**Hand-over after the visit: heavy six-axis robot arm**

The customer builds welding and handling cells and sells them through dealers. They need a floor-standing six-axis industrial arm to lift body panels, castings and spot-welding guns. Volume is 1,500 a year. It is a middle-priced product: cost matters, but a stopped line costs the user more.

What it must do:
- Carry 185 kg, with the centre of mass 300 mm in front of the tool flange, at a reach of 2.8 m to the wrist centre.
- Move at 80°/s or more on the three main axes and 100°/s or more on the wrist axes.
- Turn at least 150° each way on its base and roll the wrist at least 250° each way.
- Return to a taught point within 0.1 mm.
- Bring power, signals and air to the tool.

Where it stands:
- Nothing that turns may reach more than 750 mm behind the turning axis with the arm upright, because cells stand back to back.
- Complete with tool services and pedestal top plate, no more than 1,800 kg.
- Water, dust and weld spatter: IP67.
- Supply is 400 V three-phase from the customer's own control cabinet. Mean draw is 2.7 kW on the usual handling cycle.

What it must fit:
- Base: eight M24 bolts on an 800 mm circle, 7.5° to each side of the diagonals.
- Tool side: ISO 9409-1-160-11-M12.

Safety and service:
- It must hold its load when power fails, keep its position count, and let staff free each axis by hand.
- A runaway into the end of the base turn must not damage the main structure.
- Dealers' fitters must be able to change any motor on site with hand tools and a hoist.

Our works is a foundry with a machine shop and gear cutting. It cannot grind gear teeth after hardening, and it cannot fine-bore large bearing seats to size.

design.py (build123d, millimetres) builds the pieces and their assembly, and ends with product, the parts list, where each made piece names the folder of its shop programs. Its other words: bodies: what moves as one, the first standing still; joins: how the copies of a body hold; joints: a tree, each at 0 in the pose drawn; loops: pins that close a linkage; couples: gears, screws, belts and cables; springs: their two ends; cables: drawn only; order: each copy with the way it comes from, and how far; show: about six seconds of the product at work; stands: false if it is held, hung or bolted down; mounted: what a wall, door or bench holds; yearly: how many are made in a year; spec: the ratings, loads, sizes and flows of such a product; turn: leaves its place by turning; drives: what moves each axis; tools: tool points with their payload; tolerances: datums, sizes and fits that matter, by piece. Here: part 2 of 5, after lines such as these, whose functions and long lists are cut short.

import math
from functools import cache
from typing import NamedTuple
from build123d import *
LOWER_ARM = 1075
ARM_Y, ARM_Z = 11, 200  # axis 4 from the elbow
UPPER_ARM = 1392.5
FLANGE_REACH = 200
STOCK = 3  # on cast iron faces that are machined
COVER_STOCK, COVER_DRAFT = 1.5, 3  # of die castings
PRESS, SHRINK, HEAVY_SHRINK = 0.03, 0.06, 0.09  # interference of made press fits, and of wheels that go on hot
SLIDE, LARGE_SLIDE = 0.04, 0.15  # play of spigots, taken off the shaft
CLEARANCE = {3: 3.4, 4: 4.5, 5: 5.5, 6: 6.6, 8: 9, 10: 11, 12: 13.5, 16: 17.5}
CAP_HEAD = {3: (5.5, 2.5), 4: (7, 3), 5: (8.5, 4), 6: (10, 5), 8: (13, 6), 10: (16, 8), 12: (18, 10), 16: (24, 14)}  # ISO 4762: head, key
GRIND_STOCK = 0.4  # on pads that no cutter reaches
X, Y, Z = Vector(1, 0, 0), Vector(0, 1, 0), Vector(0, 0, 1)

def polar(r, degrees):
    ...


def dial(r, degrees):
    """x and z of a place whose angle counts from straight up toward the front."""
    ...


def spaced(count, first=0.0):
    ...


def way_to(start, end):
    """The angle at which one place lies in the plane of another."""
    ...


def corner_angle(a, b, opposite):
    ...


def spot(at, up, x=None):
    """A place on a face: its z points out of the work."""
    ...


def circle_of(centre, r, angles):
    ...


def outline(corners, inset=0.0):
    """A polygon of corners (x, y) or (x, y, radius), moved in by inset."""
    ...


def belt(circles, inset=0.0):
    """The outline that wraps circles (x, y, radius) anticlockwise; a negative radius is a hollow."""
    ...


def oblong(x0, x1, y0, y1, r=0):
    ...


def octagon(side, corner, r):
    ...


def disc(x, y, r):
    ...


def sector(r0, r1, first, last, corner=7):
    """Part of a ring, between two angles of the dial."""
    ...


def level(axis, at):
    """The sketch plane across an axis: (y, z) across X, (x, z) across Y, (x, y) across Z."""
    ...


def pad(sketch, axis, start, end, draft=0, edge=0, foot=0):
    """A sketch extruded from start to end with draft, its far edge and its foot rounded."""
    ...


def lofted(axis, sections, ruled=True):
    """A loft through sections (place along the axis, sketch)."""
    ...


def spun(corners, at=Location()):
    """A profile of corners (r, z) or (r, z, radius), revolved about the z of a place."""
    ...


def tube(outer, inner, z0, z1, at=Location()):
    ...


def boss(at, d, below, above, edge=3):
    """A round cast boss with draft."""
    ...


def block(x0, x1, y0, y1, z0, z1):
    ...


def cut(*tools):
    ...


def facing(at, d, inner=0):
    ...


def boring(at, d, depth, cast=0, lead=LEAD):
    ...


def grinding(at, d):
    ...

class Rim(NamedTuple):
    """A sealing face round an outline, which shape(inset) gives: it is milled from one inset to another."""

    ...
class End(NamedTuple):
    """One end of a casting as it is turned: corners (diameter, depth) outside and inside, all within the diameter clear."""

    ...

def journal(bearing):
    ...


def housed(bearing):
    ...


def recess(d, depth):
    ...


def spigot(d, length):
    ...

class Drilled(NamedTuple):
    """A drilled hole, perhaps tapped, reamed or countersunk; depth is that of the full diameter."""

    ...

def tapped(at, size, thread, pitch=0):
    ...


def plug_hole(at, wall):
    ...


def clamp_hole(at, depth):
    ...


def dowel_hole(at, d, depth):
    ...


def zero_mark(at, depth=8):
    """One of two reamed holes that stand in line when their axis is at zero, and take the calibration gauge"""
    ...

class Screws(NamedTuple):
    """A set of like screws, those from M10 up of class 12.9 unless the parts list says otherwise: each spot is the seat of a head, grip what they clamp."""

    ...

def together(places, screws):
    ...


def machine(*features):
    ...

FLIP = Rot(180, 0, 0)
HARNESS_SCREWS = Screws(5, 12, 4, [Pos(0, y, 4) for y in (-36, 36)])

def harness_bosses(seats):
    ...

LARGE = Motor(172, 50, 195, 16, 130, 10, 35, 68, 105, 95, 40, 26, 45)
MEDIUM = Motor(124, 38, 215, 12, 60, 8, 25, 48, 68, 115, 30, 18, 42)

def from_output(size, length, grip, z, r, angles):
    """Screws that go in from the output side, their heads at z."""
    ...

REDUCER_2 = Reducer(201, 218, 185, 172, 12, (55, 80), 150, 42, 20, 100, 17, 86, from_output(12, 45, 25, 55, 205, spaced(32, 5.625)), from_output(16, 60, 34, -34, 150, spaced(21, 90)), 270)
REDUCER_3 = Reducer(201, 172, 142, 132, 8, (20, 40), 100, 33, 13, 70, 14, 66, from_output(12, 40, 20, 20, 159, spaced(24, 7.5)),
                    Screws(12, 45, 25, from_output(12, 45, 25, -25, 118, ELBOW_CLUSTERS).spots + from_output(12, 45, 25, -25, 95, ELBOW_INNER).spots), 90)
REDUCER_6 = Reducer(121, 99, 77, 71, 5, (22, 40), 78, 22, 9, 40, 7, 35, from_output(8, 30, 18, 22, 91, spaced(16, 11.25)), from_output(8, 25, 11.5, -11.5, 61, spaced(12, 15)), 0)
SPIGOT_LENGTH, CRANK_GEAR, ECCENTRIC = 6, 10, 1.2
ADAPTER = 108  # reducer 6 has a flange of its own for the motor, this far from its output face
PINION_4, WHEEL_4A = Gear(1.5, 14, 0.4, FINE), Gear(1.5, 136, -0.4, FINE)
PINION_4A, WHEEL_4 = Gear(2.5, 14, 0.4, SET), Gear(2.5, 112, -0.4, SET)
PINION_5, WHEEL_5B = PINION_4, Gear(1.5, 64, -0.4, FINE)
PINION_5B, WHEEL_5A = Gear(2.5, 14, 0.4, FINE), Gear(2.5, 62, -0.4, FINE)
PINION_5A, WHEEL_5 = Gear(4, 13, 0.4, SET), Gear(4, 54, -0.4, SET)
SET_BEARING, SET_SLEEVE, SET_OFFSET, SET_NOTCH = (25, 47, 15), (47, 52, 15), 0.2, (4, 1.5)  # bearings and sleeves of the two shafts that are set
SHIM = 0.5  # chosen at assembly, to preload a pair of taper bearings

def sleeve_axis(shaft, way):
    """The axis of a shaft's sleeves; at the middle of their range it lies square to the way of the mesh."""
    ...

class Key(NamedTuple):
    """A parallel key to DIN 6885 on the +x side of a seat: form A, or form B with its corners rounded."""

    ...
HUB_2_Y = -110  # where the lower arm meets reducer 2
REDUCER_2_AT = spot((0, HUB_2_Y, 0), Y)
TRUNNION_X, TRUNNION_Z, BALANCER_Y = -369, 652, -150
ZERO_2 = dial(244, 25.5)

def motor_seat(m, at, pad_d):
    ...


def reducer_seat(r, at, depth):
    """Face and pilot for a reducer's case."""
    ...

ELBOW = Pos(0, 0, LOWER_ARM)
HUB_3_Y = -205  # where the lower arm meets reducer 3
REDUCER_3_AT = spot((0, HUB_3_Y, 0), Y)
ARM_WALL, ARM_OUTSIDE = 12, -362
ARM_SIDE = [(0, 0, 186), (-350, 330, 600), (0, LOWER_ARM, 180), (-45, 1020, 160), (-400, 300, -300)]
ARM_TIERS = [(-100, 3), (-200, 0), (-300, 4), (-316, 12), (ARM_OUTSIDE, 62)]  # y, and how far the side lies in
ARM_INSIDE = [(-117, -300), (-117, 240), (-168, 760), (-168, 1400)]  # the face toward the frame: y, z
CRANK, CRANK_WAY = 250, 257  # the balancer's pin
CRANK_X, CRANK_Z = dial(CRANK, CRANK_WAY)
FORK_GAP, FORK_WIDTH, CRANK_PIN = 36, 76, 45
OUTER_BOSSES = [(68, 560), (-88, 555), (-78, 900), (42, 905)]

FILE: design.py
DRESS_PADS = [((-78, 900), (-68, 948)), ((-78, 900), (-125, 880)), ((42, 905), (22, 955)), ((42, 905), (78, 908))]
INNER_BOSSES = [(x, z) for x in (-16, 133) for z in (412, 560)]
LUG_2, DAMPER_2_R, DAMPER_2_Y = (15, 40), 243, -60
DAMPER = (30, 16)
STOP_3 = (184, 216, 197, 275)
ZERO_3 = 240  # on the dial
TOP_MOUTH = spot((-15, 0, LOWER_ARM + 215), -Y)
ARM_CLAMPS = [spot((0, -156, 108), -Y, Z), spot((35, -242, LOWER_ARM - 45), -Y, Z)]  # of the harness, on both hubs
HUB_SEATS = [grinding(s, CAP_HEAD[r.carrier_screws.size][0] + 5) for r, at in ((REDUCER_2, REDUCER_2_AT), (REDUCER_3, ELBOW * REDUCER_3_AT)) for s in r.carrier_screws.seen(at).spots]


def arm_inside(z):
    (y0, z0), (y1, z1) = ARM_INSIDE[1:3]
    return y0 + (y1 - y0) * (z - z0) / (z1 - z0)


def on_lug(r, y, degrees, way):
    """The seat of a damper on the end face of a lug."""
    x, z = dial(r, degrees)
    return spot((x, y, z), Vector(z, 0, -x) * (way / r), Y)


def on_rim(r, y, degrees):
    x, z = dial(r, degrees)
    return spot((x, y, z), Vector(x, 0, z) / r, Y)


DAMPERS_2 = [on_lug(DAMPER_2_R, DAMPER_2_Y, a, way) for a, way in zip(LUG_2, (-1, 1))]


def arm_body(wall):
    """The skin of the lower arm or, with a wall, its room."""
    tiers = [(y, inset + wall) for y, inset in ARM_TIERS[:-1]] + [(ARM_OUTSIDE + wall, ARM_TIERS[-1][1] + wall / 2)]
    inside = [(-142, -300), (-142, 175), (-130, 215), (-129, 240), (-180, 760), (-180, 1400)] if wall else ARM_INSIDE
    step = [(0, -228), (150, -228), (175, -219), (258, -219, 15), (290, -160), (0, -160)] if wall else [(0, -207), (250, -207, 8), (276, -160), (0, -160)]
    with BuildPart() as body:
        add(lofted(Y, [(y, belt(ARM_SIDE, inset)) for y, inset in tiers]))
        cut(pad(outline([*inside, (0, 1400), (0, -300)]), X, -500, 500))
        cut(spun(step, spot(ELBOW.position, Y)))
    return body.part


def arm_mouths():
    """What opens the arm over its two hubs."""
    foot = Rot(0, 12, 0) * pad(outline([(-380, 184), (-300, 168, 90), (-182, 10, 150), (-178, -400), (-380, -400)]), X, -500, 500)
    head = spun([(0, 276), (215, 276, 40), (312, 378), (0, 378)], TOP_MOUTH)
    head_seat = boss(spot((CRANK_X, BALANCER_Y - FORK_WIDTH / 2, CRANK_Z), -Y), CRANK_PIN + 21, 14, 0.5, 0.5)
    return foot - head_seat, head


@cache
def lower_arm_outer():
    with BuildPart() as arm:
        add(arm_body(0))
        add(tube(340, 0, HUB_2_Y - 20, HUB_2_Y + STOCK, spot((0, 0, 0), Y)))
        add(tube(266, 0, HUB_3_Y - 10, HUB_3_Y + STOCK, spot(ELBOW.position, Y)))
        add(pad(belt([(CRANK_X, CRANK_Z, 42), (*dial(150, CRANK_WAY - 14), 40), (*dial(150, CRANK_WAY + 14), 40)]), Y, BALANCER_Y + FORK_WIDTH / 2, BALANCER_Y - FORK_WIDTH / 2, edge=5, foot=4))
        cut(tube(700, 2 * 194, -FORK_GAP / 2, FORK_GAP / 2, spot((0, BALANCER_Y, 0), Y)) & block(-400, -120, -400, 0, -250, 60))
        add(pad(sector(225, 261, *LUG_2), Y, -124, -42, edge=4))
        add(pad(sector(215, 300, LUG_2[0] - 10, LUG_2[1] + 2), Y, -135, -100, edge=6))
        add(ELBOW * pad(sector(*STOP_3), Y, -235, -170, edge=4, foot=4))
        add([boss(spot((x, ARM_OUTSIDE, z), -Y), 30, 4, 9) for x, z in OUTER_BOSSES])
        add([pad(belt([(*a, 17), (*b, 13)]), Y, ARM_OUTSIDE + 4, ARM_OUTSIDE - 6, draft=8) for a, b in DRESS_PADS])
        add([pad(belt([(x, z, 12), (x + 14, z + 22, 6)]), Y, ARM_OUTSIDE + 4, ARM_OUTSIDE - 5, draft=8) for x, z in OUTER_BOSSES[:2]])
        add([boss(spot((x, arm_inside(z), z), Y), 30, 6, 9) for x, z in INNER_BOSSES])
    return arm.part


@cache
def lower_arm_room():
    with BuildPart() as room:
        add(arm_body(ARM_WALL))
        cut(pad(belt([(CRANK_X, CRANK_Z, 46), (*dial(194, CRANK_WAY), 20)]), Y, -100, -200))
        add(spun([(0, -2), (104, -2), (84, 8, 20), (0, 8)], spot((0, -142, 0), Y)))  # the dish of the shoulder's hub
        cut(*[boss(c.at, c.d - 2, 3, GRIND_STOCK, 0.5) for c in HUB_SEATS], *harness_bosses(ARM_CLAMPS))
        add(pad(outline(oblong(32, 96, 434, 528, 28)), Y, -100, -190))
        add(spun([(0, -12), (2 * REDUCER_2.spigot / 2 - STOCK, -12, 3), (REDUCER_2.spigot - STOCK, 20), (0, 20)], REDUCER_2_AT))
        add(spun([(0, -11), (REDUCER_3.spigot - STOCK, -11, 3), (REDUCER_3.spigot - STOCK, 20), (0, 20)], ELBOW * REDUCER_3_AT))
        add(tube(CRANK_PIN - 2 * STOCK, 0, -60, 60, spot((CRANK_X, BALANCER_Y, CRANK_Z), Y)))
    return room.part


def carrier_seat(r, at):
    return [facing(at, 2 * r.bore + 6, 2 * r.spigot - 10), boring(at, 2 * r.spigot + SLIDE, SPIGOT_LENGTH + 1)]


LOWER_ARM_CUTS = [
    *carrier_seat(REDUCER_2, REDUCER_2_AT), *carrier_seat(REDUCER_3, ELBOW * REDUCER_3_AT),
    boring(spot((CRANK_X, BALANCER_Y + FORK_WIDTH / 2, CRANK_Z), Y), CRANK_PIN, FORK_WIDTH + 1),
    *HUB_SEATS,
]
LOWER_ARM_CLAMPS = [spot((x, arm_inside(z) + 3 if z < 800 else -170, z), Y) for x, z in OUTER_BOSSES]
OUTER_BOSS_HOLES = [tapped(spot((x, ARM_OUTSIDE - 9, z), -Y), 10, 44) for x, z in OUTER_BOSSES]
LOWER_ARM_HOLES = [
    REDUCER_2.pin_hole(1, REDUCER_2_AT), REDUCER_3.pin_hole(1, ELBOW * REDUCER_3_AT), *together(ARM_CLAMPS, HARNESS_SCREWS).tapped(),
    zero_mark(spot((ZERO_2[0], -42, ZERO_2[1]), Y)), zero_mark(ELBOW * on_rim(STOP_3[1], -185, ZERO_3)),
    *REDUCER_2.carrier_screws.seen(REDUCER_2_AT).clear(), *REDUCER_3.carrier_screws.seen(ELBOW * REDUCER_3_AT).clear(), *[tapped(s, 8, 12) for s in DAMPERS_2],
    *OUTER_BOSS_HOLES, *[tapped(spot((b[0], ARM_OUTSIDE - 6, b[1]), -Y), 10, 23) for _, b in DRESS_PADS],
    *[tapped(spot((x, arm_inside(z) + 9, z), Y), 10, 26) for x, z in INNER_BOSSES], *[clamp_hole(s, 70) for s in LOWER_ARM_CLAMPS],
]


def make_lower_arm():
    with BuildPart() as arm:
        add(lower_arm_outer())
        cut(*arm_mouths())
        cut(lower_arm_room())
        machine(LOWER_ARM_CUTS, LOWER_ARM_HOLES)
    return arm.part


# ---------------------------------------------------------------- arm housing
AXIS_4 = spot((0, ARM_Y, ARM_Z), X)  # its z is the housing's x
MOTOR_3_Y, MOTOR_4_X, MOTOR_4_OFF = -70, -100, (263, -50)
MOTOR_3_AT = spot((0, MOTOR_3_Y, 0), Y, -Z)
MOTOR_3_SCREWS = LARGE.screws._replace(length=30)
MOTOR_4_AT = AXIS_4 * Pos(*MOTOR_4_OFF, MOTOR_4_X)
GEAR_CASE = [(ARM_Y, ARM_Z, 165), (314, 112, 38), (314, 215, 38), (120, 320, 58)]
CASE_RIM, CASE_FLOOR, CASE_BACK, NOSE_X = -190, -124, -262, 215
FRONT_BEARING, REAR_BEARING, PINION_BEARING = (130, 180, 32), (120, 165, 29), (15, 35, 11)
FRONT_BEARING_X, FRONT_SEAL, REAR_SEAL = 165, (180, 210, 15), (100, 125, 12)
CENTRES_4 = (WHEEL_4.pitch + PINION_4A.pitch, WHEEL_4A.pitch + PINION_4.pitch, math.hypot(*MOTOR_4_OFF))
SHAFT_4A_WAY = way_to(AXIS_4, MOTOR_4_AT) + corner_angle(CENTRES_4[0], CENTRES_4[2], CENTRES_4[1])
SHAFT_4A_AT = AXIS_4 * Pos(*polar(CENTRES_4[0], SHAFT_4A_WAY))
SLEEVES_4_AT, SLEEVE_CORE = sleeve_axis(SHAFT_4A_AT, SHAFT_4A_WAY), 40
LUG_3, DAMPER_3_R, DAMPER_3_Y = (101, 121), 200, -184
DAMPERS_3 = [on_lug(DAMPER_3_R, DAMPER_3_Y, a, way) for a, way in zip(LUG_3, (-1, 1))]
POSTS = [(x, ARM_Y + y, z) for x, z in ((-148, 385), (130, 325)) for y in (-50, 50)]
HOUSING_LUGS_X = [(190, 30), (205, 358), (366, 165)]
HOUSING_LUGS_Y = [dial(198, 215), dial(198, 165), dial(203, 76)]
HOUSING_PLUGS = [spot((x, -78, z), Y) for x, z in (dial(128, 160), dial(128, 205))]
HOUSING_CLAMPS = [spot((167, ARM_Y, ARM_Z + 128), Z, Y), spot((-126, 245, 50), -Z, -X)]  # of the harness, on the nose and under the gear case


def gear_case(inset=0):
    return belt(GEAR_CASE, inset)


def along_rim(shape, inset, count, first):
    rim = shape(inset).outer_wire()
    return [tuple(round(v) for v in rim.position_at((k + first) / count))[:2] for k in range(count)]


CASE_SCREWS = Screws(8, 30, 15, [spot((CASE_RIM - 15, y, z), -X) for y, z in along_rim(gear_case, 5, 12, 0.3)])
CASE_DOWELS = [spot((CASE_RIM, y, z), -X) for y, z in along_rim(gear_case, 7, 2, 0.135)]


@cache
def arm_housing_outer():
    with BuildPart() as housing:
        add(spun([(0, -168), (174, -168), (179, -160), (179, -118, 22), (150, -84, 14), (108, -82), (0, -82)], spot((0, 0, 0), Y)))
        add(pad(outline(octagon(178, 14, 10)), Y, -86, MOTOR_3_Y + GRIND_STOCK))
        add(spun([(0, -105), (120, -105), (110, -85, 30), (108, 140, 40), (121, 165, 20), (121, NOSE_X + STOCK, 4), (0, NOSE_X + STOCK)], AXIS_4))
        add(pad(belt([(0, 20, 150), (176, 62, 46), (135, 205, 48), (-60, 205, 48)]), Y, -134, -80, edge=8, foot=14))
        add(pad(gear_case(), X, CASE_RIM - STOCK, MOTOR_4_X - 2, edge=14))
        add(MOTOR_4_AT * pad(outline(oblong(-64, 64, -64, 64, 16)), Z, -6, STOCK))
        add(boss(SHAFT_4A_AT * Pos(0, 0, MOTOR_4_X), 72, 8, 6, 6))
        add([boss(s * Pos(0, 0, -15), 20, 38, STOCK, 1) for s in CASE_SCREWS.spots] + [boss(s, 18, 30, STOCK, 1) for s in CASE_DOWELS])
        add(pad(sector(150, 216, *LUG_3), Y, -100, -163, foot=6))
        add(pad(sector(184, 216, *LUG_3), Y, -160, -200, edge=3))
        add([boss(Pos(*p), 28, 45, 0) for p in POSTS])
        add([pad(belt([(y, z, 13), (y + (170 - y) * 0.16, z + (190 - z) * 0.16, 20)]), X, -160, -176) for y, z in HOUSING_LUGS_X])
        add([pad(belt([(x, z, 13), (x * 0.82, z * 0.82, 22)]), Y, -122, -138) for x, z in HOUSING_LUGS_Y])
        add([boss(s, 34, 14, 0, 1) for s in HOUSING_PLUGS])
        add(harness_bosses(HOUSING_CLAMPS))
    return housing.part


@cache
def arm_housing_room():
    front, rear = (b[1] / 2 - STOCK for b in (FRONT_BEARING, REAR_BEARING))
    with BuildPart() as room:
        add(pad(gear_case(13), X, CASE_RIM - 25, -114, edge=8))
        cut(boss(AXIS_4 * FLIP, 196, -105, STOCK - CASE_FLOOR, 1), boss(SHAFT_4A_AT * FLIP, 72, -105, STOCK - CASE_FLOOR, 1), *[boss(s * FLIP, 20, -18, 38) for s in MEDIUM.screws.seen(MOTOR_4_AT).spots])
        cut(*[boss(s * Pos(0, 0, -15) * FLIP, 20, 30, 80) for s in CASE_SCREWS.spots], *[boss(s * FLIP, 18, 30, 80) for s in CASE_DOWELS])
        add(spun([(0, -140), (rear, -140), (rear, CASE_FLOOR + REAR_BEARING[2] - STOCK), (74, CASE_FLOOR + REAR_BEARING[2] - STOCK), (74, -84), (96, -76, 10), (96, 148, 10), (82, 154), (82, FRONT_BEARING_X + STOCK),
                  (front, FRONT_BEARING_X + STOCK), (front, NOSE_X + 25), (0, NOSE_X + 25)], AXIS_4))
        add(tube(SLEEVE_CORE, 0, -140, CASE_FLOOR + SET_SLEEVE[2] + 2, SLEEVES_4_AT))
        add(tube(MEDIUM.pilot - 2 * STOCK, 0, -30, 25, MOTOR_4_AT))
        add(pad(belt([(180, 70, 26), (160, 124, 26), (140, 104, 8)]), Y, -70, -114, draft=3, edge=4))  # takes the weight out of the web
        add(spun([(0, -190), (139, -190), (139, -142), (145, -138), (145, -103, 2), (124, -102), (122, -89, 3), (62, -86), (62, MOTOR_3_Y + 25), (0, MOTOR_3_Y + 25)], spot((0, 0, 0), Y)))
    return room.part


def bearing_seat(at, bearing, boss_d, cast=0):
    return [facing(at, boss_d + 4, (cast or bearing[1] - 2 * STOCK) - 4), boring(at, housed(bearing), bearing[2], cast)]


def sleeve_seat(at, boss_d):
    return [facing(at, boss_d + 4, SLEEVE_CORE - 4), boring(at, *SET_SLEEVE[1:], SLEEVE_CORE)]


ARM_HOUSING_CUTS = [
    *reducer_seat(REDUCER_3, REDUCER_3_AT, 27), boring(spot((0, -87, 0), -Y), LARGE.pilot, 18, lead=0), grinding(MOTOR_3_AT, 180),
    facing(AXIS_4 * Pos(0, 0, NOSE_X), 248, 170), boring(AXIS_4 * Pos(0, 0, NOSE_X), *FRONT_SEAL[1:], FRONT_BEARING[1] - 2 * STOCK),
    boring(AXIS_4 * Pos(0, 0, NOSE_X - FRONT_SEAL[2]), housed(FRONT_BEARING), NOSE_X - FRONT_SEAL[2] - FRONT_BEARING_X, 164), *motor_seat(MEDIUM, MOTOR_4_AT, 172),
    Rim(gear_case, X, CASE_RIM, -1, (-11, 25)),
    *bearing_seat(AXIS_4 * Pos(0, 0, CASE_FLOOR) * FLIP, REAR_BEARING, 196), *sleeve_seat(SLEEVES_4_AT * Pos(0, 0, CASE_FLOOR) * FLIP, 72),
]
ARM_HOUSING_HOLES = [
    REDUCER_3.pin_hole(0, REDUCER_3_AT), *together(HOUSING_CLAMPS, HARNESS_SCREWS).tapped(), zero_mark(on_rim(179, -150, ZERO_3)), zero_mark(AXIS_4 * spot((121, 0, 195), X)),
    *REDUCER_3.case_screws.seen(REDUCER_3_AT).tapped(), *MOTOR_3_SCREWS.seen(MOTOR_3_AT).tapped(), *MEDIUM.screws.seen(MOTOR_4_AT).tapped(), *CASE_SCREWS.tapped(),
    *[dowel_hole(s, 8, 12) for s in CASE_DOWELS], *[tapped(s, 8, 12) for s in DAMPERS_3], *[tapped(Pos(*p), 10, 16) for p in POSTS], *[plug_hole(s, 25) for s in HOUSING_PLUGS],
    *[clamp_hole(spot((-176, y, z), -X), 18) for y, z in HOUSING_LUGS_X], *[clamp_hole(spot((x, -138, z), -Y), 62) for x, z in HOUSING_LUGS_Y],
]


def make_arm_housing():
    with BuildPart() as housing:
        add(arm_housing_outer())
        cut(arm_housing_room())
        machine(ARM_HOUSING_CUTS, ARM_HOUSING_HOLES)
    return housing.part


# ---------------------------------------------------------------- arm shaft and extender, about x
ALONG_X = spot((0, 0, 0), X)
SHAFT_FLANGE, EXTENDER, FLANGE_THICK, FLANGE_R, FLANGE_FLAT = 667, 250, 22, 132, -127
WRIST_FLANGE = SHAFT_FLANGE + EXTENDER
ARM_SPIGOT, TUBE_FLATS = 170, 196
FLANGE_ANGLES = [a + k for a in spaced(4, 45) for k in (-19.5, -6.5, 6.5, 19.5)]
FLANGE_SCREWS = from_output(12, 45, FLANGE_THICK, -FLANGE_THICK, 117, FLANGE_ANGLES)
FLANGE_DOWEL = Pos(0, 117)
WHEEL_4_X, WHEEL_4_SEAT, NUT_4 = (-169, -129), 110, (105, 140, 18)
WHEEL_4_KEY = Key(WHEEL_4_SEAT, 28, 16, 10, -161, -125, 4)
ARM_COVER_Y, ARM_HATCH = -101, oblong(285, 617, -40, 40, 16)
ARM_COVER_SCREWS = Screws(6, 40, 27, [spot((x, ARM_COVER_Y - 27, z), -Y) for x, z in ((296, 0), (480, 32), (480, -32), (590, 32), (590, -32))])
WINDOW_Y, WINDOWS = TUBE_FLATS / 2, [(321, 451), (482, 534)]
WINDOW_SCREWS = Screws(5, 12, 3, [spot((x, WINDOW_Y + 3, 0), Y) for a, b in WINDOWS for x in (a + 10, b - 10)])
FUNNEL_BORE = 76
FUNNEL_SCREWS = Screws(4, 12, 4, circle_of(spot((CASE_BACK - 4, 0, 0), -X), 44, spaced(3)))
CHANNEL_Y, CHANNEL_X = -128, (618, 928)
CHANNEL_SCREWS = Screws(5, 16, 6, [spot((x, CHANNEL_Y - 6, z), -Y) for x in (765, 870) for z in (32, -32)])


def at_flange(x):
    return ALONG_X * Pos(0, 0, x)


def flange_flat():
    return block(600, 960, -200, FLANGE_FLAT, -200, 200)


@cache
def arm_shaft_outer():
    with BuildPart() as shaft:
        add(spun([(0, CASE_BACK - STOCK), (54, CASE_BACK - STOCK), (56, -196), (60, -170), (65, -120), (65, 140), (68, 156), (68, 192), (93, 198), (93, 220), (116, 220, 3), (116, 246, 10), (94, 300), (0, 300)], ALONG_X))
        add(pad(outline(octagon(TUBE_FLATS, 57, 22)), X, 250, SHAFT_FLANGE - 10))
        add(spun([(0, 590), (94, 590), (104, SHAFT_FLANGE - FLANGE_THICK), (FLANGE_R, SHAFT_FLANGE - FLANGE_THICK, 3), (FLANGE_R, SHAFT_FLANGE + STOCK), (88, SHAFT_FLANGE + STOCK), (88, SHAFT_FLANGE + 9), (0, SHAFT_FLANGE + 9)], ALONG_X))
        cut(flange_flat())
        add(pad(outline(ARM_HATCH, -1), Y, -84, ARM_COVER_Y))
    return shaft.part


@cache
def arm_shaft_room():
    with BuildPart() as room:
        add(spun([(0, CASE_BACK - 45), (35, CASE_BACK - 45), (35, -200), (38, -120), (48, -60), (48, 200, 10), (74, 222, 10), (90, 240, 10), (84, 275), (84, 610), (74, 645), (74, SHAFT_FLANGE + 50), (0, SHAFT_FLANGE + 50)], ALONG_X))
        add(pad(outline(oblong(496, 574, -22, 22, 14)), Y, -70, -135))
        add(pad(outline(oblong(343, 429, -22, 22, 14)), Y, 70, 135))
    return room.part


ARM_SHAFT_ENDS = [
    End(at_flange(CASE_BACK) * FLIP, 240, [(d, x - CASE_BACK) for d, x in (
        (REAR_SEAL[0] - 2, CASE_BACK), (REAR_SEAL[0], CASE_BACK + 1), (REAR_SEAL[0], -191), (102, -191), (NUT_4[0], -189.5), (NUT_4[0], -165), (WHEEL_4_SEAT - 1.6, -165), (WHEEL_4_SEAT + HEAVY_SHRINK, -164.2), (WHEEL_4_SEAT + HEAVY_SHRINK, CASE_FLOOR + 1),
        (REAR_BEARING[0] - 1.6, CASE_FLOOR + 1), (journal(REAR_BEARING), CASE_FLOOR + 1.8), (journal(REAR_BEARING), -90), (124, -88), (124, 158), (journal(FRONT_BEARING), 162),
        (journal(FRONT_BEARING), FRONT_BEARING_X + FRONT_BEARING[2]), (145, FRONT_BEARING_X + FRONT_BEARING[2]), (145, 201), (FRONT_SEAL[0] - 3, 201), (FRONT_SEAL[0], 203), (FRONT_SEAL[0], 218))], recess(FUNNEL_BORE, 24)),
    End(at_flange(SHAFT_FLANGE + SPIGOT_LENGTH), 270, spigot(ARM_SPIGOT, SPIGOT_LENGTH)),
]
ARM_SHAFT_HOLES = [zero_mark(spot((233, -116, 0), -Y)), *FLANGE_SCREWS.seen(at_flange(SHAFT_FLANGE)).clear(), dowel_hole(at_flange(SHAFT_FLANGE) * FLANGE_DOWEL, 10, 12), *ARM_COVER_SCREWS.tapped(through=18), *WINDOW_SCREWS.tapped(through=14), *FUNNEL_SCREWS.tapped()]


def make_arm_shaft():
    with BuildPart() as shaft:
        add(arm_shaft_outer())
        cut(arm_shaft_room())
        machine(ARM_SHAFT_ENDS, ARM_SHAFT_HOLES)
        cut(ALONG_X * WHEEL_4_KEY.solid(70))
    return shaft.part


@cache
def extender_outer():
    rear, front = SHAFT_FLANGE, WRIST_FLANGE
    with BuildPart() as extender:
        add(spun([(0, rear - STOCK), (FLANGE_R, rear - STOCK), (FLANGE_R, rear + 42, 14), (98, rear + 72, 20), (98, front - 40, 30), (104, front - FLANGE_THICK), (FLANGE_R, front - FLANGE_THICK, 3),
                  (FLANGE_R, front + STOCK), (88, front + STOCK), (88, front + 9), (0, front + 9)], ALONG_X))
        add(pad(outline([(rear + 30, -114), (front - 10, -114), (front - 10, 114), (rear + 30, 114)]), Y, -7, 7))
        cut(flange_flat())
        add([pad(outline(oblong(rear + 10, front - 8, z - 7, z + 7, 3)), Y, -85, CHANNEL_Y) for z in (32, -32)])
    return extender.part


def extender_room():
    rear, front = SHAFT_FLANGE, WRIST_FLANGE
    return spun([(0, rear - 45), (ARM_SPIGOT / 2 - STOCK, rear - 45), (ARM_SPIGOT / 2 - STOCK, rear + 12), (94, rear + 18, 6), (94, rear + 42, 10), (86, rear + 66), (86, front - 40), (74, front - 12), (74, front + 50), (0, front + 50)], ALONG_X)


EXTENDER_ENDS = [End(at_flange(SHAFT_FLANGE) * FLIP, 270, inside=recess(ARM_SPIGOT, 16)), End(at_flange(WRIST_FLANGE + SPIGOT_LENGTH), 270, spigot(ARM_SPIGOT, SPIGOT_LENGTH))]
EXTENDER_HOLES = [*FLANGE_SCREWS.seen(at_flange(SHAFT_FLANGE)).tapped(), *FLANGE_SCREWS.seen(at_flange(WRIST_FLANGE)).clear(), *CHANNEL_SCREWS.tapped(),
                  dowel_hole(at_flange(SHAFT_FLANGE) * FLANGE_DOWEL * FLIP, 10, 12), dowel_hole(at_flange(WRIST_FLANGE) * FLANGE_DOWEL, 10, 12)]


def make_extender():
    with BuildPart() as extender:
        add(extender_outer())
        cut(extender_room())
        machine(EXTENDER_ENDS, EXTENDER_HOLES)
    return extender.part


# ---------------------------------------------------------------- wrist housing, about the wrist centre
WRIST_BACK, THROAT = WRIST_FLANGE - UPPER_ARM, -172
WRIST_RIM = 38  # thickness of the flange behind its tapped holes, which stay blind
CHEEK, GEAR_FLOOR, GEAR_RIM, CABLE_RIM = 103, 124, 160, -128
ACROSS = spot((0, 0, 0), Y)  # axis 5; its z is the wrist's y
MOTOR_5_X, SHAFT_5A_WAY = -270, 192
MOTOR_5_AT = spot((MOTOR_5_X, CHEEK - 1, 0), -Y)
SHAFT_5A_AT = ACROSS * Pos(*polar(WHEEL_5.pitch + PINION_5A.pitch, SHAFT_5A_WAY))
CENTRES_5 = (WHEEL_5A.pitch + PINION_5B.pitch, (SHAFT_5A_AT.position - X * MOTOR_5_X).length, WHEEL_5B.pitch + PINION_5.pitch)
SHAFT_5B_WAY = way_to(SHAFT_5A_AT, MOTOR_5_AT) - corner_angle(*CENTRES_5)
SHAFT_5B_AT = SHAFT_5A_AT * Pos(*polar(CENTRES_5[0], SHAFT_5B_WAY))
SLEEVES_5_AT = sleeve_axis(SHAFT_5A_AT, SHAFT_5A_WAY)
# The trunnions run in ball bearings, whose radial load doesn't thrust the cheeks together
GEAR_BEARING, CABLE_BEARING, SHAFT_5B_BEARING = (100, 140, 20), (80, 110, 16), (20, 42, 15)
TILT_SEAL, SUPPORT_SEAL, WRIST_CAP = (100, 120, 8), (80, 100, 7), (ARM_SPIGOT, 8)
SEAL_STOP, TRUNNION_PLAY = 2, 4  # the lip that a seal stands on, and how much wider than the trunnion it is bored
GEAR_MOUTH, CABLE_MOUTH = (CHEEK + SEAL_STOP + seal[2] + 1 + bearing[2] for seal, bearing in ((TILT_SEAL, GEAR_BEARING), (SUPPORT_SEAL, CABLE_BEARING)))
GEAR_SEAT, CABLE_SEAT = spot((0, GEAR_MOUTH, 0), Y), spot((0, -CABLE_MOUTH, 0), -Y)
GEAR_CHEEK = [(0, 0, 128), (-240, 38, 88), (-240, -38, 88)]
CABLE_CHEEK = [(0, -8, 114), (80, 0, 77), (0, 8, 114), (-305, 58, 60), (-412, 75, -44), (-432, 0, 31), (-412, -75, -44), (-305, -58, 60)]
WRIST_SECTIONS = [(-446, -130, 130, 130, 128), (-396, -126, 130, 123, 114), (-330, -124, 140, 118, 80), (-250, -124, 144, 116, 46), (THROAT, -124, 144, 115, 36)]  # x, y0, y1, half height, radius
GEAR_COVER_SCREWS = Screws(6, 25, 14, [spot((x, GEAR_RIM + 14, side * z), Y) for x, z in ((113, 41), (40, 113.5), (-92, 119.5), (-200, 118.5), (-315, 66)) for side in (1, -1)])
GEAR_COVER_DOWELS = [spot((x, GEAR_RIM, z), Y) for x, z in ((-146, 119), (-30, -120))]
CABLE_COVER_SCREWS = Screws(6, 40, 30, [spot((x, CABLE_RIM - 30, z), -Y) for x, z in ((-352, 46), (-352, -46), (-125, 96), (-125, -96), (141, 0))])
DAMPERS_5, DAMPER_5 = [spot((THROAT, 0, z), X) for z in (52, -52)], (22, 17)


def gear_cheek(inset=0):
    return belt(GEAR_CHEEK, inset)


def cable_cheek(inset=0):
    return belt(CABLE_CHEEK, inset)


def wrist_body(wall):
    with BuildPart() as body:
        add(lofted(X, [(x, outline(oblong(y0, y1, -h, h, r), wall)) for x, y0, y1, h, r in WRIST_SECTIONS], ruled=False))
        front = [(THROAT - 1 - 50, 140), (THROAT - 1, 78, 20), (THROAT - 1, -78, 20), (THROAT - 1 - 50, -140), (0, -140), (0, 140)]
        cut(pad(outline([(c[0] + 1 - wall * (k < 4), *c[1:]) for k, c in enumerate(front)]), Y, -200, 200))
    return body.part


@cache
def wrist_housing_outer():
    with BuildPart() as wrist:
        add(wrist_body(0))
        add(spun([(0, WRIST_BACK - STOCK), (FLANGE_R + 1, WRIST_BACK - STOCK), (FLANGE_R + 1, -440, 8), (110, -425), (0, -425)], ALONG_X))
        cut(block(-500, -380, -200, FLANGE_FLAT, -200, 200))
        add(pad(gear_cheek(), Y, CHEEK, GEAR_RIM + STOCK, foot=8))
        add(pad(cable_cheek(), Y, -CHEEK, CABLE_RIM - STOCK, foot=8))
        add(boss(spot((-372, 128, 0), Y), 86, 20, 16, 8))
        add(boss(CABLE_SEAT, 128, 20, STOCK, 1))
    return wrist.part


def trunnion_core(at, bearing, seal):
    lands = [(bearing[1], bearing[2] - STOCK), (seal[1], bearing[2] + seal[2] + 1 - STOCK), (seal[0] + TRUNNION_PLAY, 60)]
    return spun([(0, 20), *[(d / 2 - STOCK, -depth) for (d, end), (_, start) in zip(lands, [(0, -20), *lands]) for depth in (start, end)], (0, -60)], at)

def trunnion_seat(at, bearing, seal, boss_d):
    """The bores for a bearing's outer ring and for the seal under it, which stands on a lip."""
    floor, bore = at * Pos(0, 0, -bearing[2]), seal[0] + TRUNNION_PLAY
    return [facing(at, boss_d + 4, bearing[1] - 10), boring(at, housed(bearing), bearing[2], seal[1] - 2 * STOCK), boring(floor, seal[1], seal[2] + 1, bore - 2 * STOCK),
            boring(floor * Pos(0, 0, -seal[2] - 1), bore, SEAL_STOP + 0.5, lead=0)]


@cache
def wrist_housing_room():
    with BuildPart() as room:
        add(wrist_body(11))
        cut(pad(gear_cheek(-0.5), Y, CHEEK + 4, 200), pad(cable_cheek(-0.5), Y, -CHEEK - 6, -200), boss(MOTOR_5_AT, 148, 8, GRIND_STOCK, 0.3), boss(SHAFT_5B_AT * Pos(0, 0, CHEEK) * FLIP, 50, 8, 0, 1))
        cut(spun([(96, WRIST_BACK), (FLANGE_R, WRIST_BACK), (FLANGE_R, WRIST_BACK + WRIST_RIM), (106, WRIST_BACK + WRIST_RIM, 5), (96, WRIST_SECTIONS[0][0])], ALONG_X))
        add(spun([(0, WRIST_BACK - 30), (ARM_SPIGOT / 2 - STOCK, WRIST_BACK - 30), (ARM_SPIGOT / 2 - STOCK, WRIST_BACK + 21), (96, WRIST_BACK + 27, 5), (96, -440), (0, -440)], ALONG_X))
        add(pad(outline(oblong(MOTOR_5_X - 68, -186, -78, 78, 18)), Y, -95, CABLE_RIM - 25))
        recess_floor = pad(cable_cheek(18), Y, CABLE_RIM - 25, CABLE_RIM + 9)
        add(recess_floor - [boss(CABLE_SEAT, 128, 20, STOCK, 1), *[boss(s * Pos(0, 0, -30), 20, 20, STOCK, 1) for s in CABLE_COVER_SCREWS.spots]])
        gear_room = pad(gear_cheek(15), Y, GEAR_RIM + 25, GEAR_FLOOR - 2, edge=5)
        add(gear_room - [boss(GEAR_SEAT, 158, 20, STOCK, 1), *[boss(at * Pos(0, 0, GEAR_FLOOR), d, 8, STOCK, 1) for at, d in ((SLEEVES_5_AT, 66), (SHAFT_5B_AT, 56))]])
        add([trunnion_core(GEAR_SEAT, GEAR_BEARING, TILT_SEAL), trunnion_core(CABLE_SEAT, CABLE_BEARING, SUPPORT_SEAL)])
        add([tube(d, 0, GEAR_FLOOR - SET_SLEEVE[2] - 1.5, GEAR_FLOOR + 20, at) for at, d in ((SLEEVES_5_AT, SLEEVE_CORE), (SHAFT_5B_AT, SHAFT_5B_BEARING[1] - 2 * STOCK))])
        add(tube(MEDIUM.pilot - 2 * STOCK, 0, -40, 10, MOTOR_5_AT))
    return room.part


WRIST_CUTS = [
    Rim(gear_cheek, Y, GEAR_RIM, 1, (-3, 18)), *trunnion_seat(GEAR_SEAT, GEAR_BEARING, TILT_SEAL, 158),
    *sleeve_seat(SLEEVES_5_AT * Pos(0, 0, GEAR_FLOOR), 66), *bearing_seat(SHAFT_5B_AT * Pos(0, 0, GEAR_FLOOR), SHAFT_5B_BEARING, 56),
    boring(spot((MOTOR_5_X, GEAR_FLOOR + STOCK, 0), Y), MEDIUM.pilot, 26, lead=0), grinding(MOTOR_5_AT, 151),
    Rim(cable_cheek, Y, CABLE_RIM, -1, (-2, 21), 140), *trunnion_seat(CABLE_SEAT, CABLE_BEARING, SUPPORT_SEAL, 128), *[facing(s * Pos(0, 0, -30), 26) for s in CABLE_COVER_SCREWS.spots],
]
WRIST_ENDS = [End(at_flange(WRIST_BACK) * FLIP, 272, inside=recess(ARM_SPIGOT, 16))]
WRIST_HOLES = [
    zero_mark(spot((GEAR_CHEEK[0][2], 118, 0), X)),
    *FLANGE_SCREWS.seen(at_flange(WRIST_BACK)).tapped(), dowel_hole(at_flange(WRIST_BACK) * FLANGE_DOWEL * FLIP, 10, 12), *MEDIUM.screws.seen(MOTOR_5_AT).tapped(through=21),
    *GEAR_COVER_SCREWS.tapped(), *[dowel_hole(s, 6, 10) for s in GEAR_COVER_DOWELS], *CABLE_COVER_SCREWS.tapped(), *[tapped(s, 8, 15) for s in DAMPERS_5],
]


def make_wrist_housing():
    with BuildPart() as wrist:
        add(wrist_housing_outer())
        cut(wrist_housing_room())
        machine(WRIST_ENDS, WRIST_CUTS, WRIST_HOLES)
    return wrist.part


# ---------------------------------------------------------------- tilt housing, x along the tool
TILT_SIDE, TILT_BACK, TILT_BARREL, FLANGE_THICKNESS = 100, -98, 80, 20
WHEEL_5_SPIGOT, SUPPORT_SPIGOT = 60, 50
REDUCER_6_AT = spot((FLANGE_REACH - FLANGE_THICKNESS, 0, 0), -X)
MOTOR_6_AT = REDUCER_6_AT * Pos(0, 0, ADAPTER)
TILT_FACE = FLANGE_REACH - FLANGE_THICKNESS - REDUCER_6.flange_z[1]
GEAR_SIDE, CABLE_SIDE = spot((0, TILT_SIDE, 0), Y), spot((0, -TILT_SIDE, 0), -Y)
WHEEL_5_Y = (126, 157)
WHEEL_5_PLACES, WHEEL_5_PIN = circle_of(Location(), 40, spaced(10)), (12, 75, 20)  # nine screws, and a spring pin that clocks wheel and trunnion: across, long, and sunk
WHEEL_5_SCREWS = Screws(12, 75, WHEEL_5_Y[1] - TILT_SIDE, [s * Pos(0, 0, WHEEL_5_Y[1] - TILT_SIDE) for s in WHEEL_5_PLACES[1:]])
SUPPORT_SCREWS = Screws(8, 55, 41, circle_of(Pos(0, 0, 41), 32, spaced(6)))
TILT_COVER_SCREWS = Screws(5, 20, 10, circle_of(spot((TILT_BACK - 10, 0, 0), -X), 73, spaced(4, 45)))


@cache
def tilt_housing_outer():
    with BuildPart() as tilt:
        add(spun([(0, TILT_BACK - STOCK), (TILT_BARREL, TILT_BACK - STOCK), (TILT_BARREL, 40, 30), (REDUCER_6.flange, 76, 25), (REDUCER_6.flange, TILT_FACE + STOCK), (0, TILT_FACE + STOCK)], ALONG_X))
        add(spun([(0, -TILT_SIDE - STOCK), (49.9, -TILT_SIDE - STOCK), (52, -TILT_SIDE + 2), (72, -TILT_SIDE + 2, 6), (74, 0), (72, TILT_SIDE - 2, 6), (54, TILT_SIDE - 2), (52, TILT_SIDE + STOCK), (0, TILT_SIDE + STOCK)], spot((0, 0, 0), Y)))
    return tilt.part


@cache
def tilt_housing_room():
    with BuildPart() as room:
        add(spun([(0, TILT_BACK - 30), (66, TILT_BACK - 30), (66, 48), (80, 66, 5), (80, TILT_FACE - 26), (REDUCER_6.body - STOCK, TILT_FACE - 20), (REDUCER_6.body - STOCK, TILT_FACE + 30), (0, TILT_FACE + 30)], ALONG_X))
        add(tube(54, 0, -26, 25, GEAR_SIDE))
        add(tube(44, 0, -50, 25, CABLE_SIDE))
    return room.part


TILT_ENDS = [End(at_flange(TILT_BACK) * FLIP, 166), End(at_flange(TILT_FACE), 204, inside=recess(2 * REDUCER_6.body + SLIDE, 24))]
TILT_CUTS = [facing(GEAR_SIDE, 112, 50), boring(GEAR_SIDE, WHEEL_5_SPIGOT, SPIGOT_LENGTH + 1), facing(CABLE_SIDE, 108, 40), boring(CABLE_SIDE, SUPPORT_SPIGOT, SPIGOT_LENGTH + 1)]
TILT_HOLES = [
    *REDUCER_6.case_screws.seen(REDUCER_6_AT).tapped(), REDUCER_6.pin_hole(0, REDUCER_6_AT), *WHEEL_5_SCREWS.seen(GEAR_SIDE).tapped(), Drilled(GEAR_SIDE * WHEEL_5_PLACES[0], WHEEL_5_PIN[0], WHEEL_5_PIN[2]),
    *SUPPORT_SCREWS.seen(CABLE_SIDE).tapped(), *TILT_COVER_SCREWS.tapped(), zero_mark(spot((TILT_FACE - 7, REDUCER_6.flange, 0), Y)),
]


def make_tilt_housing():
    with BuildPart() as tilt:
        add(tilt_housing_outer())
        cut(tilt_housing_room())
        machine(TILT_ENDS, TILT_CUTS, TILT_HOLES)
    return tilt.part


# ---------------------------------------------------------------- balancer housing and cover, about the trunnions, x along the rod
BARREL, BARREL_BORE, BARREL_BACK, BARREL_FRONT, SPRING_SEAT = 165, 153, -160, 381, 345
BARREL_FLANGE = octagon(358, 103, 44)
BOSS_FACE, TRUNNION_BUSH = 175, (50, 56, 20)
BARREL_BOSSES = [spot((0, side * BOSS_FACE, 0), Y * side) for side in (1, -1)]
BARREL_SCREWS = Screws(12, 45, 24, circle_of(spot((BARREL_BACK - 24, 0, 0), -X), 173, spaced(8, 22.5)))
GUIDE_RING, GUIDE_SEAT = (40, 50), 20
LIFTING_EYE = (120, 179)
LID_X, LID, LID_SHEET = BARREL_BACK - 38, 192, 4
LID_SCREWS = Screws(6, 16, LID_SHEET, circle_of(spot((LID_X - LID_SHEET, 0, 0), -X), 82, spaced(4, 45)))
# Under the lid three M20 screws, 300 long, push the piston forward and take its pull off the pins
# The cover goes on and comes off only under a press with 400 of stroke and 20 kN. Its screws are of the shear-off kind, so that nobody undoes them by hand.
JACK_SEATS = circle_of(spot((LID_X, 0, 0), -X), 56, spaced(3, 90))


@cache
def balancer_housing_outer():
    with BuildPart() as housing:
        add(spun([(0, BARREL_BACK), (BARREL, BARREL_BACK), (BARREL, 300), (BARREL + 3, 304), (BARREL + 3, 362, 30), (122, 368, 4), (118, BARREL_FRONT - 3, 6), (48, BARREL_FRONT - 3), (45, BARREL_FRONT + STOCK), (0, BARREL_FRONT + STOCK)], ALONG_X))
        add(pad(outline(BARREL_FLANGE), X, BARREL_BACK - STOCK, BARREL_BACK + 42, edge=11))
        flare = lofted(X, [(x, outline(oblong(125, top, -half, half, 14))) for x, top, half in ((BARREL_BACK + 30, 178, 58), (120, 160, 22))])
        add([Rot(a, 0, 0) * flare for a in spaced(4, 45)])
        add([boss(s, 96, 34, STOCK, 1) for s in BARREL_BOSSES])
        add(pad(belt([(LIFTING_EYE[0] - 22, BARREL - 4, 7), (LIFTING_EYE[0] + 22, BARREL - 4, 7), (*LIFTING_EYE, 17)]), Y, -8, 8))
    return housing.part


@cache
def balancer_housing_room():
    with BuildPart() as room:
        add(spun([(0, BARREL_BACK - 70), (BARREL_BORE, BARREL_BACK - 70), (BARREL_BORE, SPRING_SEAT, 6), (22, SPRING_SEAT), (22, BARREL_FRONT + 40), (0, BARREL_FRONT + 40)], ALONG_X))
        add([tube(TRUNNION_BUSH[1] - 2 * STOCK, 0, -40, 25, s) for s in BARREL_BOSSES])
    return room.part


BARREL_ENDS = [End(at_flange(BARREL_BACK) * FLIP, 404, inside=recess(2 * (BARREL_BORE + STOCK), 9)), End(at_flange(BARREL_FRONT), 100, inside=recess(GUIDE_RING[1], BARREL_FRONT - SPRING_SEAT + 1))]
BARREL_CUTS = [c for s in BARREL_BOSSES for c in (facing(s, 102, 46), boring(s, housed(TRUNNION_BUSH), TRUNNION_BUSH[2]))]
BARREL_HOLES = [*BARREL_SCREWS.tapped(), Drilled(spot((LIFTING_EYE[0], 8, LIFTING_EYE[1]), Y), 16, 17)]


def make_balancer_housing():
    with BuildPart() as housing:
        add(balancer_housing_outer())
        cut(balancer_housing_room())
        machine(BARREL_ENDS, BARREL_CUTS, BARREL_HOLES)
    return housing.part


@cache
def balancer_cover_outer():
    with BuildPart() as cover:
        add(pad(outline(BARREL_FLANGE), X, BARREL_BACK + STOCK, BARREL_BACK - 24, draft=3, edge=3))
        add(boss(at_flange(LID_X) * FLIP, 204, 16, 0, 6))
        add(spun([(0, 0), (BARREL_BORE + 2 * STOCK + 1, 0), (BARREL_BORE + 2 * STOCK, 7 + STOCK), (142, 7 + STOCK), (140, STOCK + 1), (32, STOCK + 1), (30, 7 + STOCK), (0, 7 + STOCK)], at_flange(BARREL_BACK)))
    return cover.part


BARREL_COVER_ENDS = [End(at_flange(BARREL_BACK + 7), 404, spigot(2 * (BARREL_BORE + STOCK), 7))]
BARREL_COVER_HOLES = [*BARREL_SCREWS.clear(), dowel_hole(at_flange(BARREL_BACK + 7), GUIDE_SEAT, 31), *LID_SCREWS.tapped(), *[tapped(s, 20, 48) for s in JACK_SEATS]]


def make_balancer_cover():
    with BuildPart() as cover:
        add(balancer_cover_outer())
        machine(BARREL_COVER_ENDS, BARREL_COVER_HOLES)
    return cover.part


def make_balancer_lid():
    with BuildPart() as lid:
        add(pad(disc(0, 0, LID / 2), X, LID_X, LID_X - LID_SHEET))
        machine(LID_SCREWS.clear())
    return lid.part


# ---------------------------------------------------------------- eye of the balancer's rod; z lies along the pin
EYE_BEARING, EYE, EYE_WIDTH, EYE_CORE = (35, 72, 28), 94, 32, 64
EYE_THREAD, EYE_PITCH, EYE_SHANK = 30, 2, 94
EYE_END = End(at_flange(-EYE_SHANK) * FLIP, 40, [(EYE_THREAD - 3, 0), (EYE_THREAD, 1.5), (EYE_THREAD, 44)])
EYE_CUTS = [boring(Pos(0, 0, EYE_WIDTH / 2), housed(EYE_BEARING), (EYE_WIDTH + EYE_BEARING[2]) / 2, EYE_CORE)]


@cache
def rod_eye_casting():
    r = EYE_THREAD / 2
    with BuildPart() as eye:
        add(pad(disc(0, 0, EYE / 2), Z, -EYE_WIDTH / 2, EYE_WIDTH / 2, edge=2, foot=2))
        add(spun([(0, -EYE_SHANK - STOCK), (r + STOCK, -EYE_SHANK - STOCK), (r + STOCK, -56), (r + 0.5, -50), (r + 0.5, -36), (0, -36)], ALONG_X))
        cut(tube(EYE_CORE, 0, -EYE_WIDTH, EYE_WIDTH))
    return eye.part


def make_rod_eye():
    with BuildPart() as eye:
        add(rod_eye_casting())
        machine([EYE_END], EYE_CUTS)
    return eye.part


# ---------------------------------------------------------------- covers
class Cover(NamedTuple):
    """A die-cast shell on the outline shape(inset), from its rim to its top, with a pocket for each screw head."""

    shape: object
    axis: Vector
    rim: float
    top: float
    edge: float
    screws: Screws
    wall: float = 6
    draft: float = COVER_DRAFT
    dowels: list = []

    @property
    def way(self):
        return 1 if self.top > self.rim else -1

    @property
    def parting(self):
        return self.rim - self.way * COVER_STOCK

    @property
    def ceiling(self):
        return self.top - self.way * self.wall

    @property
    def face(self):
        return Rim(self.shape, self.axis, self.rim, -self.way, (-20, self.wall + 20))

    def pocket(self, seat, grow, start):
        """Room for a head, open to the side where it lies near the edge."""
        plane = level(self.axis, 0)
        centre, r = plane.to_local_coords(seat.position), CAP_HEAD[self.screws.size][0] / 2 + 1.2 + grow
        centre = Vector(centre.X, centre.Y)
        gap, nearest, _ = self.shape(0).outer_wire().distance_to_with_closest_points(centre)
        mouth = nearest + (nearest - centre).normalized() * 6
        near_edge = gap < CAP_HEAD[self.screws.size][0] + 8 and self.shape(0).is_inside(centre)
        sketch = belt([(centre.X, centre.Y, r), (mouth.X, mouth.Y, r + 3)]) if near_edge else disc(centre.X, centre.Y, r)
        return pad(sketch, self.axis, start, self.top + self.way * 15, -COVER_DRAFT)

    def shell(self):
        lugs = [boss(s, CAP_HEAD[self.screws.size][0] + 5, self.screws.grip + COVER_STOCK, 0, 1) for s in self.screws.spots] + [boss(s, 16, COVER_STOCK, 17) for s in self.dowels]
        pockets = [self.pocket(s, 0, s.position.dot(self.axis)) for s in self.screws.spots]
        return pad(self.shape(0), self.axis, self.parting, self.top, self.draft, self.edge) + lugs - pockets

    def hollow(self):
        room = pad(self.shape(self.wall), self.axis, self.parting, self.ceiling, self.draft, max(self.edge - self.wall, 2))
        return room - [self.pocket(s, 4, self.parting) for s in self.screws.spots] - [self.post(s, 16) for s in self.dowels]

    def post(self, at, d, stock=COVER_STOCK):
        """A boss that hangs from the ceiling down to a place whose z points at the top."""
        return boss(at * FLIP, d, abs(self.top - at.position.dot(self.axis)), stock, 1)

    def ribs(self, seat, ends, thick, foot):
        """They hang from the ceiling down to a level, and run from a bearing's seat to other places."""
        start, *ends = (tuple(level(self.axis, 0).to_local_coords(s.position))[:2] for s in (seat, *ends))
        return [pad(belt([(*start, thick / 2), (*end, thick / 2)]), self.axis, foot, self.top, -COVER_DRAFT) for end in ends]

    def notch(self, x0, x1, half, top):
        """A way for the cables through an end wall."""
        return pad(outline(oblong(x0, x1, -half, half, 3)), self.axis, self.parting, top, COVER_DRAFT)


GASKET, GASKET_GAP = 1.5, 1.2  # thick as cut, and as squeezed


def make_gasket(cover, width, eye=3.5):
    """A flat band under a cover's rim, with an eye for each screw."""
    eyes = [tuple(level(cover.axis, 0).to_local_coords(s.position))[:2] for s in cover.screws.spots]
    outer, inner, size = cover.shape(0), cover.shape(width), cover.screws.size
    with BuildPart() as gasket:
        with BuildSketch(level(cover.axis, cover.rim)):
            add(outer)
            add(inner, mode=Mode.SUBTRACT)
            with Locations(eyes):
                Circle(CLEARANCE[size] / 2 + eye)
                Circle(CLEARANCE[size] / 2, mode=Mode.SUBTRACT)
        extrude(amount=GASKET, dir=cover.axis * cover.way)
    return gasket.part


def cored(at, *lands):
    """A hole as cast under a finished mouth: lands (diameter, depth) with draft."""
    corners, start = [], -COVER_STOCK
    for d, depth in lands:
        corners += [(d / 2, -start), (d / 2 - 0.05 * (depth - start), -depth)]
        start = depth
    return spun([(0, COVER_STOCK), *corners, (0, -start)], at)


def cover_seat(at, size, boss_d):
    return [facing(at, boss_d + 4, size[1] - 10), boring(at, size[1], size[2], size[1] - 6)]


def cored_seat(at, size, relief):
    return cored(at, (size[1] - 2 * COVER_STOCK, size[2] - 1), (SLEEVE_CORE if size[:2] == SET_SLEEVE[:2] else size[1] - 9, size[2] + relief))


def shimmed(size):
    return *size[:2], size[2] + SHIM


def make_cover(cover, outer, room, *features):
    with BuildPart() as piece:
        add(outer)
        cut(room)
        machine([cover.face], *features)
    return piece.part


# gear cover of axis 4
WHEEL_4A_X, SHAFT_4A_REAR = (-212, -192), -214
GEAR_COVER = Cover(gear_case, X, CASE_RIM, -251, 16, CASE_SCREWS, 7, 14, CASE_DOWELS)
SHAFT_4A_SEAT, PINION_SEAT, REAR_SEAL_SEAT = SLEEVES_4_AT * Pos(0, 0, SHAFT_4A_REAR), AXIS_4 * Pos(*MOTOR_4_OFF, SHAFT_4A_REAR), AXIS_4 * Pos(0, 0, -241)
PINION_FLOAT = 0.5  # of the outer ring, between the seat's floor and the inner ring's flange, which lies toward the teeth
GEAR_COVER_SEATS = [(SHAFT_4A_SEAT, shimmed(SET_SLEEVE)), (PINION_SEAT, (*PINION_BEARING[:2], PINION_BEARING[2] + PINION_FLOAT))]
# Ribs take the thrust of the taper bearings to the screws, and the shim preloads the pair by 0.06
GEAR_COVER_RIBS = GEAR_COVER.ribs(SHAFT_4A_SEAT, [PINION_SEAT, *[CASE_SCREWS.spots[k] for k in (5, 9, 10)]], 6, SHAFT_4A_REAR - 2)
GEAR_COVER_PLUGS = [spot((GEAR_COVER.top, y, z), -X) for y, z in ((128, 315), (232, 108))]
GEAR_COVER_CUTS = [*[c for at, b in GEAR_COVER_SEATS for c in cover_seat(at, b, b[1] + 12)], *cover_seat(REAR_SEAL_SEAT, REAR_SEAL, 140)]
GEAR_COVER_HOLES = [*CASE_SCREWS.clear(), *[dowel_hole(s * FLIP, 8, 10) for s in CASE_DOWELS], *[plug_hole(s, 12) for s in GEAR_COVER_PLUGS]]


@cache
def gear_cover_outer():
    return GEAR_COVER.shell() + spun([(0, 0), (126, 0), (112, 10, 5), (0, 10)], AXIS_4 * Pos(0, 0, CASE_BACK + 12) * FLIP)


@cache
def gear_cover_room():
    with BuildPart() as room:
        add(GEAR_COVER.hollow())
        add(spun([(0, 0), (116, 0), (106, 10, 3), (0, 10)], AXIS_4 * Pos(0, 0, GEAR_COVER.ceiling + 1) * FLIP))
        cut(*[GEAR_COVER.post(at * FLIP, b[1] + 12) for at, b in GEAR_COVER_SEATS], boss(REAR_SEAL_SEAT, 140, 18, COVER_STOCK, 1), *[GEAR_COVER.post(s * Pos(0, 0, -12), 32, 0) for s in GEAR_COVER_PLUGS])
        cut(*GEAR_COVER_RIBS)
        add([*[cored_seat(at, b, 30 - b[2]) for at, b in GEAR_COVER_SEATS], cored_seat(REAR_SEAL_SEAT, REAR_SEAL, 10)])
    return room.part


def make_gear_cover():
    return make_cover(GEAR_COVER, gear_cover_outer(), gear_cover_room(), GEAR_COVER_CUTS, GEAR_COVER_HOLES)


# gear cover of the wrist
WHEEL_5A_Y, WHEEL_5B_Y, SHAFT_5_TOP = (158, 174), (127, 143), 175
WRIST_GEAR_COVER = Cover(gear_cheek, Y, GEAR_RIM, 197, 16, GEAR_COVER_SCREWS, draft=8, dowels=GEAR_COVER_DOWELS)
WRIST_COVER_SEATS = [(at * Pos(0, 0, SHAFT_5_TOP) * FLIP, shimmed(b)) for at, b in ((SLEEVES_5_AT, SET_SLEEVE), (SHAFT_5B_AT, (SHAFT_5B_BEARING[0], housed(SHAFT_5B_BEARING), SHAFT_5B_BEARING[2])))]
WRIST_PLUGS = [spot((x, WRIST_GEAR_COVER.top, z), Y) for x, z in ((-145, 91), (-253, -48))]
# Ribs take the thrust of the taper bearings to the screws, and the shims preload each pair by 0.12
WRIST_COVER_RIBS = [rib for seat, ends in ((SLEEVES_5_AT, [SHAFT_5B_AT, *GEAR_COVER_SCREWS.spots[4:8]]), (SHAFT_5B_AT, GEAR_COVER_SCREWS.spots[6:8]))
                    for rib in WRIST_GEAR_COVER.ribs(seat, ends, 10, SHAFT_5_TOP + 1)]
WRIST_GEAR_COVER_CUTS = [c for at, b in WRIST_COVER_SEATS for c in cover_seat(at, b, b[1] + 12)]
WRIST_GEAR_COVER_HOLES = [*GEAR_COVER_SCREWS.clear(), *[dowel_hole(s * FLIP, 6, 8) for s in GEAR_COVER_DOWELS], *[plug_hole(s, 12) for s in WRIST_PLUGS]]


@cache
def wrist_gear_cover_outer():
    return WRIST_GEAR_COVER.shell() + spun([(0, -1), (92, -1), (86, 2.5, 4), (0, 2.5)], spot((0, WRIST_GEAR_COVER.top, 0), Y))


@cache
def wrist_gear_cover_room():
    with BuildPart() as room:
        add(WRIST_GEAR_COVER.hollow())
        cut(*[WRIST_GEAR_COVER.post(at * FLIP, b[1] + 12) for at, b in WRIST_COVER_SEATS], *[WRIST_GEAR_COVER.post(s * Pos(0, 0, -12), 32, 0) for s in WRIST_PLUGS])
        cut(*WRIST_COVER_RIBS)
        add([cored_seat(at, b, 17 - b[2]) for at, b in WRIST_COVER_SEATS])
    return room.part


def make_wrist_gear_cover():
    return make_cover(WRIST_GEAR_COVER, wrist_gear_cover_outer(), wrist_gear_cover_room(), WRIST_GEAR_COVER_CUTS, WRIST_GEAR_COVER_HOLES)


# covers of the wrist cables
# The hollow arm, its cover and the channel hold only sheathed cables and are open. The wrist is shut by a cap in its rear bore,
# the gasket of its cable cover and an insert round the cables
CABLE_WAY, CABLE_WAY_Y, CABLE_RUN_Y = 20, -146, -137
WRIST_CABLE_COVER = Cover(cable_cheek, Y, CABLE_RIM, -173, 14, CABLE_COVER_SCREWS, 6, 8)
ARM_COVER = Cover(lambda inset: outline(ARM_HATCH, inset), Y, ARM_COVER_Y, -152, 11, ARM_COVER_SCREWS, 5)
CHANNEL = Cover(lambda inset: outline(oblong(CHANNEL_X[0] - 30, CHANNEL_X[1] + 30, -26, 26, 20), inset), Y, CHANNEL_Y, -152, 12, CHANNEL_SCREWS, 4)


def wrist_notch():
    return WRIST_CABLE_COVER.notch(-470, -430, CABLE_WAY, CABLE_WAY_Y)


def wrist_cable_cover_room():
    return WRIST_CABLE_COVER.hollow() + wrist_notch()


def make_wrist_gasket():
    return make_gasket(WRIST_CABLE_COVER, 18, 7)


def make_wrist_cable_cover():
    return make_cover(WRIST_CABLE_COVER, WRIST_CABLE_COVER.shell(), wrist_cable_cover_room(), CABLE_COVER_SCREWS.clear())


def arm_cover_room():
    return ARM_COVER.hollow() + ARM_COVER.notch(560, 625, CABLE_WAY, CABLE_WAY_Y)


def make_arm_cover():
    return make_cover(ARM_COVER, ARM_COVER.shell(), arm_cover_room(), ARM_COVER_SCREWS.clear())


def channel_outer():
    with BuildPart() as channel:
        add(CHANNEL.shell())
        add([pad(belt([(s.position.X, z, 8) for z in (32, -32)]), Y, CHANNEL.parting, s.position.Y, COVER_DRAFT) for s in CHANNEL_SCREWS.spots[::2]])
        add(pad(outline(oblong(*CHANNEL_X, -60, 60)), Y, CHANNEL.parting, -160, COVER_DRAFT), mode=Mode.INTERSECT)
    return channel.part


def channel_room():
    return pad(CHANNEL.shape(CHANNEL.wall), Y, CHANNEL.parting, CHANNEL.ceiling, COVER_DRAFT, CHANNEL.edge - CHANNEL.wall)


def make_cable_channel():
    return make_cover(CHANNEL, channel_outer(), channel_room(), CHANNEL_SCREWS.clear())


# caps of the motors and of the tilt housing
TILT_COVER = Cover(lambda inset: disc(0, 0, TILT_BARREL - inset), X, TILT_BACK, -122, 12, TILT_COVER_SCREWS, 5)


def make_tilt_cover():
    return make_cover(TILT_COVER, TILT_COVER.shell(), TILT_COVER.hollow(), TILT_COVER_SCREWS.clear())


def make_tilt_gasket():
    return make_gasket(TILT_COVER, 14)


def motor_cap(m):
    return Cover(lambda inset: outline(octagon(m.side, m.corner, 12), inset), Z, m.length, m.length + m.cap, 3, m.cap_screws)
